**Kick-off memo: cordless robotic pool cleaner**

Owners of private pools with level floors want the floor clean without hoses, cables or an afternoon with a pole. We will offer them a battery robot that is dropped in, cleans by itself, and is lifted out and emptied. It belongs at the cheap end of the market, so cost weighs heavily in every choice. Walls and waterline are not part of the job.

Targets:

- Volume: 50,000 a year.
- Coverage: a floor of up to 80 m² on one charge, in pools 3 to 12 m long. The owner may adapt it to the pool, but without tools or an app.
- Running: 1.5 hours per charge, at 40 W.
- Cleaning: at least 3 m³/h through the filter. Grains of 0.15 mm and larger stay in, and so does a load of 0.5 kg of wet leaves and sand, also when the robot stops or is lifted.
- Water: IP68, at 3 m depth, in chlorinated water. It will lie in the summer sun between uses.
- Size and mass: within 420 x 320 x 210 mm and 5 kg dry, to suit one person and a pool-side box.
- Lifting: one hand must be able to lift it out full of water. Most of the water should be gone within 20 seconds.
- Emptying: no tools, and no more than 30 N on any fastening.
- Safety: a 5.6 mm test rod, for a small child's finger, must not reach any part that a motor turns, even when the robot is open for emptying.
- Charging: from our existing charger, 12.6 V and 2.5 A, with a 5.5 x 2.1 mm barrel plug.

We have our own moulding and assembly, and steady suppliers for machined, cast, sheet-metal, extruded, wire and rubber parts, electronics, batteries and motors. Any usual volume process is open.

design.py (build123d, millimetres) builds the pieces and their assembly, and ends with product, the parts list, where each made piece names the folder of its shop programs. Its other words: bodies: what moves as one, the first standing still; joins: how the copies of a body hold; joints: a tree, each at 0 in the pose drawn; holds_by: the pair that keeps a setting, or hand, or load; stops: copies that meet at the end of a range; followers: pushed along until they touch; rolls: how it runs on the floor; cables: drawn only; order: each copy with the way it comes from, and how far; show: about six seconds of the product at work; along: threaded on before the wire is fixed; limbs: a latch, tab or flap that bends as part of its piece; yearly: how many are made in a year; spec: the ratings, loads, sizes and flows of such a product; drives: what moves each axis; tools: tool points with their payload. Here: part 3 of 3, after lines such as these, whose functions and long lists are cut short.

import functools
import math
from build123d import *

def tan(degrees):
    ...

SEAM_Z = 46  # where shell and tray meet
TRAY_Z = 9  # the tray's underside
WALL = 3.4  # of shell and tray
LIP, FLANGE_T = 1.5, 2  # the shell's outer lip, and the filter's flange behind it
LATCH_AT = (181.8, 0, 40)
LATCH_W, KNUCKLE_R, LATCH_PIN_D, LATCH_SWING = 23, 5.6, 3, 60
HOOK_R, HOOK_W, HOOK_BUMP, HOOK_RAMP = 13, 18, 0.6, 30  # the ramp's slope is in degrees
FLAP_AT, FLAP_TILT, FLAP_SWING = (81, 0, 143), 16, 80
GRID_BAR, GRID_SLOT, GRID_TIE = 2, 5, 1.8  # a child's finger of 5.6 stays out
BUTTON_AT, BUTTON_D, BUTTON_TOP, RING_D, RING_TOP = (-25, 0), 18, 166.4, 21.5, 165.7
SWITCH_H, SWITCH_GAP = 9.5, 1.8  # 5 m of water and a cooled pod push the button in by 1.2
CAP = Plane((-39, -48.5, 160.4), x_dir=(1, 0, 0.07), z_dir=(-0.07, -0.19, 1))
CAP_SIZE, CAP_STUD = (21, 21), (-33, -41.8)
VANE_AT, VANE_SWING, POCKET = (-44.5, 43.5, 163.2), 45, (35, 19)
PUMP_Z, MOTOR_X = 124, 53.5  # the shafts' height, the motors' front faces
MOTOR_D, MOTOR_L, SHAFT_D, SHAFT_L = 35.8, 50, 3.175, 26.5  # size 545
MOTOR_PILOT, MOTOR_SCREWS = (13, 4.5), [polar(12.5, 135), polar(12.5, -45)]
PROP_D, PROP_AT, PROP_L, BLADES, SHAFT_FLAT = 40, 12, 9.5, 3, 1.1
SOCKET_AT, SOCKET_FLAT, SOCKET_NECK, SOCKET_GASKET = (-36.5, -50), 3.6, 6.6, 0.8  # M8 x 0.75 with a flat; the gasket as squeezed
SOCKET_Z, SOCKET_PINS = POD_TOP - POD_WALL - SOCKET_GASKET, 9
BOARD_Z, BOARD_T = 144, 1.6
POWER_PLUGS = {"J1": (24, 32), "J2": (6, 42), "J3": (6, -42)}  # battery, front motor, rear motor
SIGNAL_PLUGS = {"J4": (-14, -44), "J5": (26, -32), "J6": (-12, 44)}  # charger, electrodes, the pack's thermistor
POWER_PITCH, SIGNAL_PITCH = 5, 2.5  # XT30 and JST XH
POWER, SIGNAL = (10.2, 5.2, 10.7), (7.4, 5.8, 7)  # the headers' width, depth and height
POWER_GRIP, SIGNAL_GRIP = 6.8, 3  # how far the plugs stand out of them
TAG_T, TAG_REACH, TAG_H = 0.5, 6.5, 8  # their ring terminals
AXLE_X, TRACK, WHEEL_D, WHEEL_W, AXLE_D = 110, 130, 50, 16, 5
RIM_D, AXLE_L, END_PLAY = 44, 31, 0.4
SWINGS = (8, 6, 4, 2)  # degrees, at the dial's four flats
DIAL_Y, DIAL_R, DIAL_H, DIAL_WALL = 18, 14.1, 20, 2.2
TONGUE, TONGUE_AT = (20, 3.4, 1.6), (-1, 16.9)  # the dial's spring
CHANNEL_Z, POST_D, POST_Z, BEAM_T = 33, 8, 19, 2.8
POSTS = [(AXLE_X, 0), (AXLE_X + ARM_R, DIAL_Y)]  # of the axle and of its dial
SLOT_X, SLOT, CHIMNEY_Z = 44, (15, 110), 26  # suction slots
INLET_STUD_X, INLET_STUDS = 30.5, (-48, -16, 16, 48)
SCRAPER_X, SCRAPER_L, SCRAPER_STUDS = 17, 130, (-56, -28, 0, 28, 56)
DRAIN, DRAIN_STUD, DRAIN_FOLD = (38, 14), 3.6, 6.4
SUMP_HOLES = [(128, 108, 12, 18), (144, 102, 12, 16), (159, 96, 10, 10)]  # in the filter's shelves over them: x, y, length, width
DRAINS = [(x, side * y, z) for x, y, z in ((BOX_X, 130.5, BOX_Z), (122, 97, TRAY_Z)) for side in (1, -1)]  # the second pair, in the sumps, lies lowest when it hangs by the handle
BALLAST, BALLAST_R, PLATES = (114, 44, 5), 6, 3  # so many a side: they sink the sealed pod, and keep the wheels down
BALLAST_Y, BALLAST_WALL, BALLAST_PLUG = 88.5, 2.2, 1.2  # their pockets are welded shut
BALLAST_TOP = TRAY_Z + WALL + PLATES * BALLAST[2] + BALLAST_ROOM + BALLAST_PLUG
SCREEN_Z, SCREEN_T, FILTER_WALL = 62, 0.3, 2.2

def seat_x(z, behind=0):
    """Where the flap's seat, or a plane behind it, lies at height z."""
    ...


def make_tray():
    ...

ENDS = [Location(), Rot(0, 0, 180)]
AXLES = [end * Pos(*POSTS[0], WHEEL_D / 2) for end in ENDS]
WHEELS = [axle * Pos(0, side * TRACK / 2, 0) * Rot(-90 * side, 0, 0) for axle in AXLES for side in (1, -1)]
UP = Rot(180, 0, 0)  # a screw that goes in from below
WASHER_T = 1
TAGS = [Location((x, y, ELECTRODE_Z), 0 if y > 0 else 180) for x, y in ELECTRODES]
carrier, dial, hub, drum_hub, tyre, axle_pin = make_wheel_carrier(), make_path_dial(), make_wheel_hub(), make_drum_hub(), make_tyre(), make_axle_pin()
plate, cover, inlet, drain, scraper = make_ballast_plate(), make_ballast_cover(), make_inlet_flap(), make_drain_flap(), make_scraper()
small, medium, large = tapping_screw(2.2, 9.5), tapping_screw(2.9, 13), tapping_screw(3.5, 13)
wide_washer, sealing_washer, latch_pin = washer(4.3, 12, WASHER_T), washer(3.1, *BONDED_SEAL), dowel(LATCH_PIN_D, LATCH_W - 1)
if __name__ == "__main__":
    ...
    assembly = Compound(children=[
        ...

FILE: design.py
        Location() * make_tray(),  # Tray-1
        *[end * Pos(0, BALLAST_Y, TRAY_Z + WALL + k * BALLAST[2]) * plate for k in range(PLATES) for end in ENDS],  # Ballast plate
        *[end * Pos(0, BALLAST_Y, BALLAST_TOP) * cover for end in ENDS],  # Ballast cover
        *[end * Pos(INLET_STUD_X, 0, CHIMNEY_Z) * inlet for end in ENDS],  # Inlet flap
        *[Pos(at) * drain for at in DRAINS],  # Drain flap
        *[end * Pos(SCRAPER_X, 0, TRAY_Z) * scraper for end in ENDS],  # Scraper
        *[axle * carrier for axle in AXLES],  # Wheel carrier
        *[end * Pos(*POSTS[1], CHANNEL_Z) * dial for end in ENDS],  # Path dial
        *[end * Pos(x, y, POST_Z - WASHER_T) * wide_washer for x, y in POSTS for end in ENDS],  # Carrier washer
        *[end * Pos(x, y, POST_Z - WASHER_T) * UP * large for x, y in POSTS for end in ENDS],  # Carrier screw
        *[wheel * drum_hub for wheel in WHEELS[::2]],  # Drum hub
        *[wheel * hub for wheel in WHEELS[1::2]],  # Wheel hub
        *[wheel * tyre for wheel in WHEELS],  # Tyre
        *[wheel * Pos(0, 0, WHEEL_W / 2 + END_PLAY) * axle_pin for wheel in WHEELS],  # Axle pin
    ])


def copies(name, *numbers):
    return [f"{name}-{n}" for n in numbers]


def every(name, count):
    return copies(name, *range(1, count + 1))


def made(folder, material, finish):
    return {"folder": folder, "material": material, "finish": finish}


def stainless(name):
    return {"bought": name, "material": "stainless steel 316", "finish": "stainless steel"}


def put(names, way=None, travel=None, **more):
    return {"put": names if isinstance(names, list) else [names], **({"from": way, "travel": travel} if way else {}), **more}


def lead(d, colour, *points):
    """A wire through points (x, y, z); at each inner one it heads midway between the way in and the way out."""
    ways = [Vector(b) - Vector(a) for a, b in zip(points, points[1:])]
    ways = [ways[0], *(a.normalized() + b.normalized() for a, b in zip(ways, ways[1:])), ways[-1]]
    return {"d": d, "finish": f"{colour} plastic", "through": [["body", list(p), [round(v, 3) for v in w.normalized()]] for p, w in zip(points, ways)]}


def terminal(name, side):
    """Where a wire leaves a plug."""
    (x, y), pitch, high = (POWER_PLUGS[name], POWER_PITCH, POWER[2] + POWER_GRIP) if name in POWER_PLUGS else (SIGNAL_PLUGS[name], SIGNAL_PITCH, SIGNAL[2] + SIGNAL_GRIP)
    return [(x + side * pitch / 2, y, BOARD_Z - high - drop) for drop in (0, 3)]


def barrel(k):
    """Where a wire enters a ring terminal."""
    return [tuple(round(v, 2) for v in (TAGS[k] * Pos(0, TAG_REACH, TAG_H + rise)).position) for rise in (6, 0)]


ABOVE, BELOW = [0, 0, 1], [0, 0, -1]
WHITE, BLACK, TEAL = "#eeeff2 plastic", "#19191b plastic", "#88d6de plastic"
MOTOR = "brushed DC motor 545, 12 V 40 W, 4300 rpm under load, long stainless shaft with flat and M3 end"
SOCKET = "sealed DC barrel socket 5.5 x 2.1, IP68, M8 with flat, rear mounting, 24 V 5 A"
SWITCH = "tactile switch 6 x 6 x 9.5, surface mount, 1.6 N"
SIDES = (("front", 1, 1), ("rear", 2, -1))  # name, number of its copies, sign of x
WHEEL_NAMES = ["front left wheel", "front right wheel", "rear right wheel", "rear left wheel"]
TONGUE_ROOT, HOOK_ROOT, CAP_FOLD = TONGUE_AT[0] - TONGUE[0] / 2 + 3.3, 2.3, CAP_STUD[1] - 2.4  # where these pieces bend
HUBS = ["Drum hub-1", "Wheel hub-1", "Drum hub-2", "Wheel hub-2"]
TAB_X, TAB = MOTOR_X - MOTOR_L - 5, abs(MOTOR_SCREWS[0][0])  # the front motor's terminals


def motor_unit(n, way):
    pair, out = (2 * n - 1, 2 * n), [way, 0, 0]
    return {"group": f"motor unit {n}", "steps": [
        put(f"Motor cap-{n}"), put(f"Shaft seal-{n}", out, 10), put(f"Cap ring-{n}", [-way, 0, 0], 10), put([f"Motor-{n}", f"Motor shaft-{n}"], [-way, 0, 0], 40),
        put(copies("Sealing washer", *pair), out, 12), put(copies("Motor screw", *pair), out, 15)]}


def pump_steps(n, way):
    pair, out = (2 * n - 1, 2 * n), [way, 0, 0]
    return [put(f"Propeller-{n}", out, 20), put(f"Propeller nut-{n}", out, 10), put(f"Guard-{n}", out, 35), put(copies("Guard screw", *pair), out, 35)]


def axle_unit(n, way):
    steps = [put(f"Wheel carrier-{n}")]
    for k, side in ((2 * n - 1, way), (2 * n, -way)):
        steps += [put(f"@wheel {k}", [0, side, 0], 20), put(f"Axle pin-{k}", [0, side, 0], 35)]
    return {"group": f"axle {n}", "steps": steps}


product = {
    "name": "Cordless robotic pool cleaner",
    "yearly": 50000,
    "pieces": {
        "Shell": made("shell", "ABS", WHITE),  # this and all that the sun reaches are of UV-stabilised grades
        "Handle": made("handle", "ABS", BLACK),
        "Handle back": made("handle_back", "ABS", BLACK),
        "Latch": made("latch", "acetal (POM)", WHITE),
        "Float": made("float", "foam", "light grey foam"),  # closed-cell EPP, which takes up no water
        "Turret band": made("band", "ABS", BLACK),
        "Outlet flap": made("outlet_flap", "PVC", TEAL),  # it must sink, to fall shut under water
        "Lid": made("lid", "ABS", WHITE),
        "Window": made("window", "PC", "#85888c plastic"),  # smoked, so that the lamps shine through
        "Charge cap": made("charge_cap", "silicone", "black rubber"),
        "Vane": made("vane", "ABS", BLACK),
        "Vane bracket": made("vane_bracket", "acetal (POM)", BLACK),
        "Pod body": made("pod_body", "ABS", "#dfe3d6 plastic"),
        "Pod cover": made("pod_cover", "ABS", "#dfe3d6 plastic"),
        "Pod gasket": made("pod_gasket", "silicone", "#c8553d rubber"),
        "Button": made("button", "silicone", TEAL),  # 70 Shore A
        "Button ring": made("button_ring", "ABS", WHITE),
        "Light guide": made("light_guide", "PC", "clear"),
        "Control board": made("control_board", "FR4", "green plastic"),
        "Battery pad": made("battery_pad", "foam", "dark grey foam"),
        "Battery strap": made("battery_strap", "ABS", "#dfe3d6 plastic"),
        "Motor cap": made("motor_cap", "PBT-GF30", "#dfe3d6 plastic"),
        "Propeller": made("propeller", "PA6-GF30", "#d8c48a plastic"),
        "Guard": made("guard", "PC", "clear"),
        "Filter frame": made("filter_frame", "PP", "#4a4d52 plastic"),
        "Filter screen": {"bought": "woven polypropylene filter mesh, 106 micrometre openings, cut to size", "material": "fabric", "finish": "#b9bec4 fabric", "grams": 6},
        "Tray": made("tray", "PP", BLACK),
        "Ballast plate": made("ballast_plate", "mild steel S235", "dark grey paint"),
        "Ballast cover": made("ballast_cover", "PP", BLACK),
        "Inlet flap": made("inlet_flap", "silicone", "#c9ccd0 rubber"),
        "Drain flap": made("drain_flap", "silicone", "black rubber"),
        "Scraper": made("scraper", "silicone", "#3a3c40 rubber"),
        "Wheel carrier": made("wheel_carrier", "acetal (POM)", "#55585c plastic"),
        "Path dial": made("path_dial", "acetal (POM)", TEAL),
        "Drum hub": made("drum_hub", "PP", "#55585c plastic"),
        "Wheel hub": made("wheel_hub", "PP", "#55585c plastic"),
        "Tyre": made("tyre", "TPE", "black rubber"),
        "Axle pin": made("axle_pin", "stainless steel 316", "stainless steel"),
        "Motor": {"bought": MOTOR, "material": "steel", "finish": "zinc steel", "grams": 180, "threads": [{"male": False, "d": 3, "pitch": 0.5, "from": [x, y, 0], "to": [x, y, -3.5]} for x, y in MOTOR_SCREWS]},
        "Motor shaft": {"bought": MOTOR, "material": "stainless steel 316", "finish": "stainless steel", "grams": 5, "threads": [{"male": True, "d": 3, "pitch": 0.5, "from": [0, 0, PROP_AT + PROP_L - 0.3], "to": [0, 0, SHAFT_L]}]},
        "Shaft seal": {"bought": "rotary shaft seal 3.175 x 10 x 4, NBR, two lips, greased, ribbed outside, stainless spring", "material": "rubber NBR", "finish": "black rubber", "grams": 0.4},
        "Cap ring": {"bought": "ORING 40x2", "material": "rubber EPDM", "finish": "black rubber"},
        "Latch ring": {"bought": "ORING 3x1", "material": "rubber EPDM", "finish": "black rubber"},
        **{name: {"bought": "bonded seal M3, 7.5 x 1, stainless steel with FKM lip", "material": "stainless steel 316", "finish": "stainless steel", "grams": 0.2} for name in ("Sealing washer", "Electrode seal")},
        "Motor screw": stainless("ISO7045 M3x6"),  # with a locking patch on its thread
        "Electrode": stainless("ISO7045 M3x16"),
        "Ring terminal": {"bought": "crimp ring terminal M3, angled, 0.2 to 0.5 mm2, tinned copper", "material": "copper", "finish": "tin", "grams": 0.3},
        **{name: stainless("ISO10511 M3") for name in ("Propeller nut", "Electrode nut")},
        "Battery": {"bought": "lithium-ion battery pack 3S2P 18650, 11.1 V 6 Ah, with protection board, balancer, thermistor and two bare leak contacts 1 mm above its underside; cell ends and board potted in soft silicone", "material": "lithium-ion cells", "finish": "#2f6fc0 plastic", "grams": 305},
        "Desiccant": {"bought": "silica gel sachet 3 g", "material": "paper", "finish": "white fabric", "grams": 3},
        "Relief valve": {"bought": "umbrella valve 15, silicone, opens at 20 kPa", "material": "silicone", "finish": "black rubber", "grams": 0.3},
        "Charge socket": {"bought": SOCKET, "material": "brass, nickel-plated", "finish": "nickel", "grams": 3, "threads": [{"male": True, "d": 8, "pitch": 0.75, "from": [0, 0, 0], "to": [0, 0, SOCKET_NECK]}]},
        "Socket gasket": {"bought": "flat sealing ring 8 x 10.8 x 1, silicone", "material": "silicone", "finish": "black rubber", "grams": 0.1},
        "Socket nut": {"bought": "thin panel nut M8x0.75, hexagon 10, 2 thick, brass", "material": "brass, nickel-plated", "finish": "nickel", "grams": 0.8, "threads": [{"male": False, "d": 8, "pitch": 0.75, "from": [0, 0, 0], "to": [0, 0, 2]}]},
        "Push switch": {"bought": SWITCH, "material": "PA6", "finish": "black plastic", "grams": 0.25},
        "Switch plunger": {"bought": SWITCH, "material": "acetal (POM)", "finish": "grey plastic", "grams": 0.09},
        "Power header": {"bought": "XT30UPB-M board header, 2 pins, 15 A, 30 A peak", "material": "PA6", "finish": "yellow plastic", "grams": 0.9},
        "Power plug": {"bought": "XT30U-F plug, 2 pins, 15 A, 30 A peak", "material": "PA6", "finish": "yellow plastic", "grams": 1},
        "Signal header": {"bought": "JST XH header, 2 pins, 3 A", "material": "PA6", "finish": "white plastic", "grams": 0.3},
        "Signal plug": {"bought": "JST XH plug, 2 pins, 3 A", "material": "PA6", "finish": "white plastic", "grams": 0.2},
        "Vane magnet": {"bought": "MAGNET 4x3", "finish": "black paint"},  # neodymium, coated with epoxy
        "Vane pin": stainless("ISO2338 2x28"),
        "Latch pin": {**stainless("grooved pin ISO 8745 3 x 22, A4"), "grams": 1.2},
        **{name: {**stainless("large washer ISO 7093 4.3 x 12 x 1, A4"), "grams": 0.8} for name in ("Float washer", "Carrier washer")},
        **{name: stainless("TAPPING 2.2x9.5") for name in ("Bracket screw", "Board screw", "Ring screw")},
        **{name: stainless("TAPPING 2.9x13") for name in ("Band screw", "Lid screw", "Strap screw", "Cap screw", "Pod screw", "Guard screw")},
        **{name: stainless("TAPPING 3.5x13") for name in ("Handle screw", "Float screw", "Mount screw", "Carrier screw")},
    },
    "bodies": {
        "body": ["Shell-1"],
        **{f"{side} rotor": [f"Motor shaft-{n}", f"Propeller-{n}", f"Propeller nut-{n}"] for side, n, _ in SIDES},
        **{f"{side} flap": [f"Outlet flap-{n}"] for side, n, _ in SIDES},
        **{f"{side} latch": [f"Latch-{n}", f"Latch pin-{n}"] for side, n, _ in SIDES},
        **{f"{side} axle": [f"Wheel carrier-{n}", *copies("Axle pin", 2 * n - 1, 2 * n)] for side, n, _ in SIDES},
        **{f"{side} dial": [f"Path dial-{n}"] for side, n, _ in SIDES},
        **{name: [HUBS[k - 1], f"Tyre-{k}"] for k, name in enumerate(WHEEL_NAMES, 1)},
        "vane": ["Vane-1", "Vane magnet-1"],
        "plunger": ["Switch plunger-1"],
    },
    "joins": [
        ["Handle back-1", "Handle-1", "weld"],  # along both walls of the channel, from root to root
        ["Window-1", "Lid-1", "glue"],
        ["Light guide-1", "Pod body-1", "glue"],
        ["Relief valve-1", "Pod body-1", "snap"],
        ["Charge cap-1", "Lid-1", "snap"],
        ["Vane magnet-1", "Vane-1", "glue"],  # potted in epoxy
        ["Vane pin-1", "Vane bracket-1", "press"],  # and captive between the blind bore and the end of the lid's slot
        ["Filter screen-1", "Filter frame-1", "weld"],  # stretched, and heat-sealed to the rim and the bars
        *[[f"Battery pad-{n}", "Battery strap-1" if n < 3 else "Pod cover-1", "glue"] for n in (1, 2, 3, 4)],  # self-adhesive
        ["Desiccant-1", "Battery strap-1", "glue"],  # double-sided tape
        ["Push switch-1", "Control board-1", "solder"],
        *[[name, "Control board-1", "solder"] for name in every("Power header", 3) + every("Signal header", 3)],
        *[[f"Power plug-{n}", f"Power header-{n}", "press"] for n in (1, 2, 3)],
        *[[f"Signal plug-{n}", f"Signal header-{n}", "snap"] for n in (1, 2, 3)],
        *[[f"Latch pin-{n}", f"Latch-{n}", "press"] for n in (1, 2)],
        *[[name, "Tray-1", "weld"] for name in every("Ballast cover", 2)],  # ultrasonic, all round: no water reaches the steel
        *[[f"Shaft seal-{n}", f"Motor cap-{n}", "press"] for n in (1, 2)],
        *[[name, "Tray-1", "snap"] for name in every("Inlet flap", 2) + every("Drain flap", 4) + every("Scraper", 2)],
        *[[f"Tyre-{k}", name, "overmould"] for k, name in enumerate(HUBS, 1)],
        *[[f"Axle pin-{k}", f"Wheel carrier-{(k + 1) // 2}", "press"] for k in range(1, 5)],
    ],
    "joints": [
        *[{"name": f"{side} propeller", "type": "hinge", "on": "body", "moves": f"{side} rotor", "at": [way * MOTOR_X, 0, PUMP_Z], "axis": [way, 0, 0]} for side, _, way in SIDES],
        *[{"name": f"{side} flap", "type": "hinge", "on": "body", "moves": f"{side} flap", "at": [way * FLAP_AT[0], 0, FLAP_AT[2]], "axis": [0, -way, 0], "range": [0, FLAP_SWING], "holds_by": "load"} for side, _, way in SIDES],
        {"name": "vane", "type": "hinge", "on": "body", "moves": "vane", "at": list(VANE_AT), "axis": [0, 1, 0], "range": [-VANE_SWING, VANE_SWING], "holds_by": "load"},
        {"name": "switch", "type": "slide", "on": "body", "moves": "plunger", "at": [*BUTTON_AT, BOARD_Z + BOARD_T + SWITCH_H], "axis": [0, 0, -1], "range": [0, 0.25]},  # the button's crown flexes down onto it, and has no joint
        *[{"name": f"{side} latch", "type": "hinge", "on": "body", "moves": f"{side} latch", "at": [way * LATCH_AT[0], 0, LATCH_AT[2]], "axis": [0, -way, 0], "range": [0, LATCH_SWING], "holds_by": [f"Latch-{n}", "Tray-1"]} for side, n, way in SIDES],
        *[{"name": f"{side} axle", "type": "hinge", "on": "body", "moves": f"{side} axle", "at": list(AXLES[n - 1].position), "axis": [0, 0, 1], "range": [0, SWINGS[0]], "holds_by": "load"} for side, n, _ in SIDES],
        *[{"name": f"{side} path adjuster", "type": "hinge", "on": "body", "moves": f"{side} dial", "at": [way * POSTS[1][0], way * POSTS[1][1], CHANNEL_Z], "axis": [0, 0, 1], "holds_by": [f"Path dial-{n}", "Tray-1"]} for side, n, way in SIDES],
        *[{"name": name, "type": "hinge", "on": f"{name.split()[0]} axle", "moves": name, "at": list(place.position), "axis": [0, 1, 0]} for name, place in zip(WHEEL_NAMES, WHEELS)],
    ],
    "limbs": [
        *[{"name": f"{side} detent", "of": f"Path dial-{n}", "box": [[TONGUE_ROOT, DIAL_R + 0.6, -3], [12, 20, 2]], "at": [way * (POSTS[1][0] + TONGUE_ROOT), way * (DIAL_Y + TONGUE_AT[1]), CHANNEL_Z - TONGUE[2] / 2], "axis": [0, way, 0], "range": [0, 6]} for side, n, way in SIDES],
        *[{"name": f"{side} hook", "of": f"Latch-{n}", "box": [[-11, -HOOK_W / 2 - 1, -HOOK_R - 3], [HOOK_ROOT, HOOK_W / 2 + 1, -8.5]], "at": [way * (LATCH_AT[0] + HOOK_ROOT), 0, LATCH_AT[2] - HOOK_R - 0.6], "axis": [0, -way, 0], "range": [0, 6]} for side, n, way in SIDES],
        {"name": "charge cap", "of": "Charge cap-1", "box": [[-52, -61, 150], [-26, CAP_FOLD, 168]], "at": [CAP.origin.X, CAP_FOLD, CAP.origin.Z + 2], "axis": [-1, 0, -0.07], "range": [0, 100]},
        *[{"name": f"{side} inlet", "of": f"Inlet flap-{n}", "box": [[4.5, -60, -0.1], [25, 60, 2]], "at": [way * (INLET_STUD_X + 4.5), 0, CHIMNEY_Z + 0.4], "axis": [0, -way, 0], "range": [0, 60]} for side, n, way in SIDES],
        *[{"name": f"drain {k} {side}", "of": f"Drain flap-{k}", "box": [[min(way * DRAIN_FOLD, way * 20), -8, -2], [max(way * DRAIN_FOLD, way * 20), 8, 0.1]], "at": [x + way * DRAIN_FOLD, y, z - 0.3], "axis": [0, way, 0], "range": [0, 30]}
          for k, (x, y, z) in enumerate(DRAINS, 1) for side, _, way in SIDES],
    ],
    "followers": [
        *[{"joint": f"{side} detent", "between": [f"{side} detent", "Tray-1"], "toward": -1} for side, _, _ in SIDES],
        *[{"joint": f"{side} hook", "between": [f"{side} hook", "Tray-1"], "toward": -1} for side, _, _ in SIDES],
    ],
    "stops": [
        *[{"joint": f"{side} flap", "at": 0, "between": [f"Outlet flap-{n}", "Turret band-1"]} for side, n, _ in SIDES],
        *[{"joint": f"{side} latch", "at": LATCH_SWING, "between": [f"Latch-{n}", "Shell-1"]} for side, n, _ in SIDES],
        *[{"joint": "vane", "at": way * VANE_SWING, "between": ["Vane-1", "Lid-1"]} for way in (1, -1)],
        *[{"joint": f"{side} axle", "at": at, "between": [f"Wheel carrier-{n}", stop]} for side, n, _ in SIDES for at, stop in ((0, "Tray-1"), (SWINGS[0], f"Path dial-{n}"))],
    ],
    "drives": [{"joint": f"{side} propeller", "by": [f"Motor-{n}", f"Motor shaft-{n}"], "rated": 0.06, "peak": 0.25, "speed": 25800, "brake": False} for side, n, _ in SIDES],
    "tools": [{"on": "Tray-1", "at": [0, 0, TRAY_Z + WALL], "payload_kg": 0.5}],  # wet leaves and sand
    "rolls": {"along": [1, 0, 0], "wheels": [[name, f"Tyre-{k}"] for k, name in enumerate(WHEEL_NAMES, 1)]},  # no wheel is driven: a jet of 58 L/min pushes with 2 N, for 14 m/min
    # Rails: the pack gives 11.1 V (12.6 V full) through J1 and a 15 A fuse: 3.3 A to the running motor, and 13.8 A at a start or a jam, which plugs, tracks
    # and wires bear. A regulator on the board makes 5 V, 30 mA, for the controller, the Hall sensor and the lamps, from the pack or from the charger.
    # The charger's 12.6 V, 2.5 A, comes from the socket through J4, a 4 A fuse and two MOSFETs back to back, which the controller shuts only while the
    # inlet is under 13 V and the pack's thermistor (J6, 0.2 mm2) reads 0 to 45 C.
    # The pack's leak contacts lie across the thermistor, so that water reads as heat; from 60 C the controller stops both motors. It reads J6 in
    # short pulses, as a steady current would build up a voltage on wet contacts and hide the leak.
    # Front motor: MOSFET Q1, J2, 1 mm2. Rear motor: MOSFET Q2, J3, 1 mm2. Both return through the shunt, by which a stall is cut off.
    # Water electrodes: J5, 0.2 mm2, pulsed through a capacitor, so that no direct current eats them.
    # Hall sensor and push switch sit on the board; at a press the controller stops both motors. There are no brakes or encoders.
    # The leads lie in loops: those of the motors reach past the pod's rim, and those from the cover are plugged in with it 80 away.
    "cables": [
        lead(2, "red", *terminal("J1", -1), (17, 37, 114), (4, 44, 109), (-14, 44, 106), (-20, 35, 104.5), (-12, 26, 103.5), (10, 24, 103), (28, 21, 102), (39.5, 15, 96), (41, 9, 88.5), (38, 7.5, 84), (35, 7.5, 83.5)),
        lead(2, "black", *terminal("J1", 1), (22, 39, 113), (5, 48, 107), (-16, 48, 103), (-24, 36, 101), (-14, 24, 100), (10, 27, 99.5), (32, 25, 100), (42, 21, 96), (42, 21, 88), (38.5, 21, 82), (35, 21, 81)),
        lead(2, "red", *terminal("J2", -1), (-2, 46, 116), (-16, 48, 114), (-27, 41, 114), (-25, 29, 115), (-12, 25, 116), (-3, 22, 116), (-1, 15, 115.5), (TAB_X, TAB, PUMP_Z - TAB)),
        lead(2, "black", *terminal("J2", 1), (4, 50, 118), (-16, 52, 119), (-31, 43, 120), (-28, 28, 122), (-12, 25, 126), (-1, 21, 132), (0.5, 12, 138), (-1, 0, 138), (TAB_X, -TAB, PUMP_Z + TAB)),
        lead(2, "red", *terminal("J3", -1), (9, -50, 117), (27, -52, 118), (39, -43, 118), (37, -27, 118), (20, -23, 117), (6, -22, 116), (1, -15, 115.5), (-TAB_X, -TAB, PUMP_Z - TAB)),
        lead(2, "black", *terminal("J3", 1), (14, -46, 120), (27, -48, 122), (36, -41, 123), (34, -27, 124), (20, -23, 125), (5, -21, 126), (1.5, -12, 127), (1.5, -2, 133.5), (-TAB_X, TAB, PUMP_Z + TAB)),
        lead(1.4, "red", *terminal("J4", -1), (-19, -46, 124), (-29, -48, 124), (SOCKET_AT[0] + 2, SOCKET_AT[1], 133), (SOCKET_AT[0] + 2, SOCKET_AT[1], SOCKET_Z - SOCKET_PINS)),
        lead(1.4, "black", *terminal("J4", 1), (-17, -46, 121), (-31, -49, 121), (SOCKET_AT[0] - 2, SOCKET_AT[1], 132), (SOCKET_AT[0] - 2, SOCKET_AT[1], SOCKET_Z - SOCKET_PINS)),
        lead(1.1, "yellow", *terminal("J5", 1), (22, -39, 114), (4, -48, 108), (-14, -46, 104), (-16, -34, 102), (6, -29, 101), (32, -32, 100), *barrel(1)),
        lead(1.1, "blue", *terminal("J5", -1), (19, -37, 115), (3, -44, 110), (-10, -42, 106.5), (-10, -31, 104.5), (12, -23, 104), (27, -14, 103.5), (30, 0, 103.3), (30, 14, 105), (37, 31, 103), *barrel(0)),
        lead(1.1, "white", *terminal("J6", -1), (-20, 38, 125), (-34, 34, 116), (-38, 40, 104), (-26, 52, 98), (10, 53, 96), (32, 51, 97), (40, 48, 92), (39.5, 46.5, 85), (35, 46.5, 82)),
        lead(1.1, "white", *terminal("J6", 1), (-19, 35, 125), (-36, 31, 116), (-41, 40, 103), (-27, 54.5, 97), (10, 55, 95.5), (33, 53, 96), (41, 50, 91), (39.5, 48.5, 84), (35, 48.5, 81)),
    ],
    "order": [
        put("Shell-1"),
        {"group": "handle", "steps": [put("Handle-1"), put("Handle back-1", [-1, 0, 0], 90)]},
        put("@handle", ABOVE, 30), put(every("Handle screw", 4), BELOW, 50),
        put("Turret band-1", ABOVE, 20), put(every("Band screw", 4), ABOVE, 45),
        *[put(f"Outlet flap-{n}", path=[[0, 0, 4.8], [-1.2 * way, 0, 0], [-28 * way * tan(FLAP_TILT), 0, 28]]) for _, n, way in SIDES],
        {"group": "lid", "steps": [put("Lid-1"), put("Window-1", ABOVE, 10)]},
        put("@lid", ABOVE, 20), put(every("Lid screw", 4), BELOW, 110),
        *[motor_unit(n, way) for _, n, way in SIDES],
        {"group": "board", "steps": [put("Control board-1"), put(["Push switch-1", "Switch plunger-1"], ABOVE, 10), put(every("Power header", 3) + every("Signal header", 3), BELOW, 10)]},
        {"group": "strap", "steps": [put("Battery strap-1"), put(every("Battery pad", 2), BELOW, 10), put("Desiccant-1", ABOVE, 10)]},
        {"group": "cover", "steps": [
            put("Pod cover-1"), put(every("Electrode seal", 2), BELOW, 15), put(every("Electrode", 2), BELOW, 25), put(every("Ring terminal", 2), ABOVE, 25), put(every("Electrode nut", 2), ABOVE, 25),
            *[put(f"Battery pad-{n + 2}", path=[[0, -4 * way, 0], [0, 0, 25]]) for _, n, way in SIDES],
            put("Battery-1", ABOVE, 30), put("@strap", ABOVE, 20), put(every("Strap screw", 2), ABOVE, 20), put("Pod gasket-1", ABOVE, 15)]},
        {"group": "socket", "steps": [put("Charge socket-1"), put("Socket gasket-1", ABOVE, 10)]},
        {"group": "pod", "steps": [
            put("Pod body-1"), put("@socket", BELOW, 70), put("Socket nut-1", ABOVE, 10), put("Light guide-1", ABOVE, 10), put("Relief valve-1", ABOVE, 10),
            put("Button-1", ABOVE, 10), put("Button ring-1", ABOVE, 20), put(every("Ring screw", 2), ABOVE, 20),
            put("@board", BELOW, 65), put(every("Board screw", 4), BELOW, 60),
            *[step for _, n, way in SIDES for step in (put(f"@motor unit {n}", [way, 0, 0], 65), put(copies("Cap screw", 2 * n - 1, 2 * n), [way, 0, 0], 30))],
            put(every("Power plug", 3) + every("Signal plug", 3), BELOW, 55),
            put("@cover", BELOW, 20), put(every("Pod screw", 10), BELOW, 35),
            *[step for _, n, way in SIDES for step in pump_steps(n, way)]]},
        put("@pod", BELOW, 140), put(every("Mount screw", 4), BELOW, 70),
        put(every("Float", 2), BELOW, 60), put(every("Float washer", 4), BELOW, 50), put(every("Float screw", 4), BELOW, 60),
        {"group": "vane", "steps": [put("Vane-1"), put("Vane magnet-1", [0, -1, 0], 10), put("Vane pin-1", [0, -1, 0], 35), put("Vane bracket-1", [0, 1, 0], 25)]},
        put("@vane", ABOVE, 30), put("Bracket screw-1", ABOVE, 20), put("Charge cap-1", ABOVE, 20),
        *[{"group": f"wheel {k}", "steps": [put(name), put(f"Tyre-{k}", ABOVE, 20)]} for k, name in enumerate(HUBS, 1)],  # the tyre is moulded onto the hub
        *[axle_unit(n, way) for _, n, way in SIDES],
        {"group": "filter", "steps": [put("Filter frame-1"), put("Filter screen-1", ABOVE, 10)]},
        {"group": "tray", "steps": [
            put("Tray-1"), put(every("Scraper", 2) + every("Drain flap", 4), BELOW, 20), put(every("Inlet flap", 2), ABOVE, 40),
            *[put(copies("Ballast plate", 2 * k + 1, 2 * k + 2), ABOVE, 45) for k in range(PLATES)], put(every("Ballast cover", 2), ABOVE, 30),
            put("@axle 1", BELOW, 55), put("@axle 2", BELOW, 55), put(every("Path dial", 2), BELOW, 30), put(every("Carrier washer", 4), BELOW, 25), put(every("Carrier screw", 4), BELOW, 35),
            put("@filter", ABOVE, 25)]},
        *[step for _, n, way in SIDES for step in (put(f"Latch ring-{n}", [0, -way, 0], 5), put(f"Latch-{n}", [way, 0, 0], 20), put(f"Latch pin-{n}", [0, way, 0], 25))],
        put("@tray", BELOW, 45),  # as after every emptying, the latches stand open, and are then pressed shut
    ],
    "show": [
        {"move": {"rear propeller": 720, "rear flap": 70, "front inlet": 50, "rear inlet": 50}, "seconds": 0.5},
        {"move": {"roll": 20, "rear propeller": 1080, "front axle": SWINGS[0], "vane": -40}, "seconds": 0.3, "steady": True},
        {"move": {"roll": 260, "rear propeller": 3600}, "seconds": 1.4, "steady": True},
        {"move": {"rear flap": 0, "vane": 0, "front propeller": 720, "front flap": 70}, "seconds": 0.7},
        {"move": {"roll": 240, "front propeller": 1080, "front axle": 0, "rear axle": SWINGS[0], "vane": 40}, "seconds": 0.3, "steady": True},
        {"move": {"roll": 0, "front propeller": 3600}, "seconds": 1.4, "steady": True},
        {"move": {"front flap": 0, "vane": 0, "front inlet": 0, "rear inlet": 0, "rear axle": 0}, "seconds": 0.6},
        {"move": {"front path adjuster": 180, "rear path adjuster": 90, "front latch": 55, "rear latch": 55}, "seconds": 0.8},
    ],
    "spec": {
        "size": [380, 280, 180], "grams": 4300, "volts": 11.1, "watts": 40, "ip": 68, "run_hours": 1.5,  # 670 g under water, which also cools the pod
        "loads": [
            {"on": "Handle-1", "newtons": 100, "way": [-0.7, 0, 0.7], "at": [-155, 0, 178]},  # lifted out full of water
            {"joint": "front latch", "newtons": 30},
        ],
        "flows": [  # at the pressures of a blocked screen; the seam round the filter's flange has no seal, and lets about a twentieth pass by
            {"of": "water", "bar": 0.05, "in": [SLOT_X, 0, TRAY_Z + 3], "out": [SLOT_X - 10, 30, SCREEN_Z - 5], "open": {"front inlet": 60}, "shut": {"front inlet": 0, "rear inlet": 0}, "bore": 8},  # to the screen
            {"of": "water", "bar": 0.05, "in": [75, 30, SCREEN_Z + 3], "out": [seat_x(PUMP_Z + 9, 1), (GRID_BAR + GRID_SLOT) / 2, PUMP_Z + 9], "open": {"front flap": FLAP_SWING}, "bore": 3},  # from the screen
            {"of": "water", "bar": 0.01, "in": [*SUMP_HOLES[0][:2], SEAM_Z + FLANGE_T + 3], "out": [DRAINS[2][0] + 23, DRAINS[2][1], TRAY_Z - 2], "open": {"drain 3 front": 30}, "bore": 2},  # from over the filter, when it is lifted out
        ],
    },
}
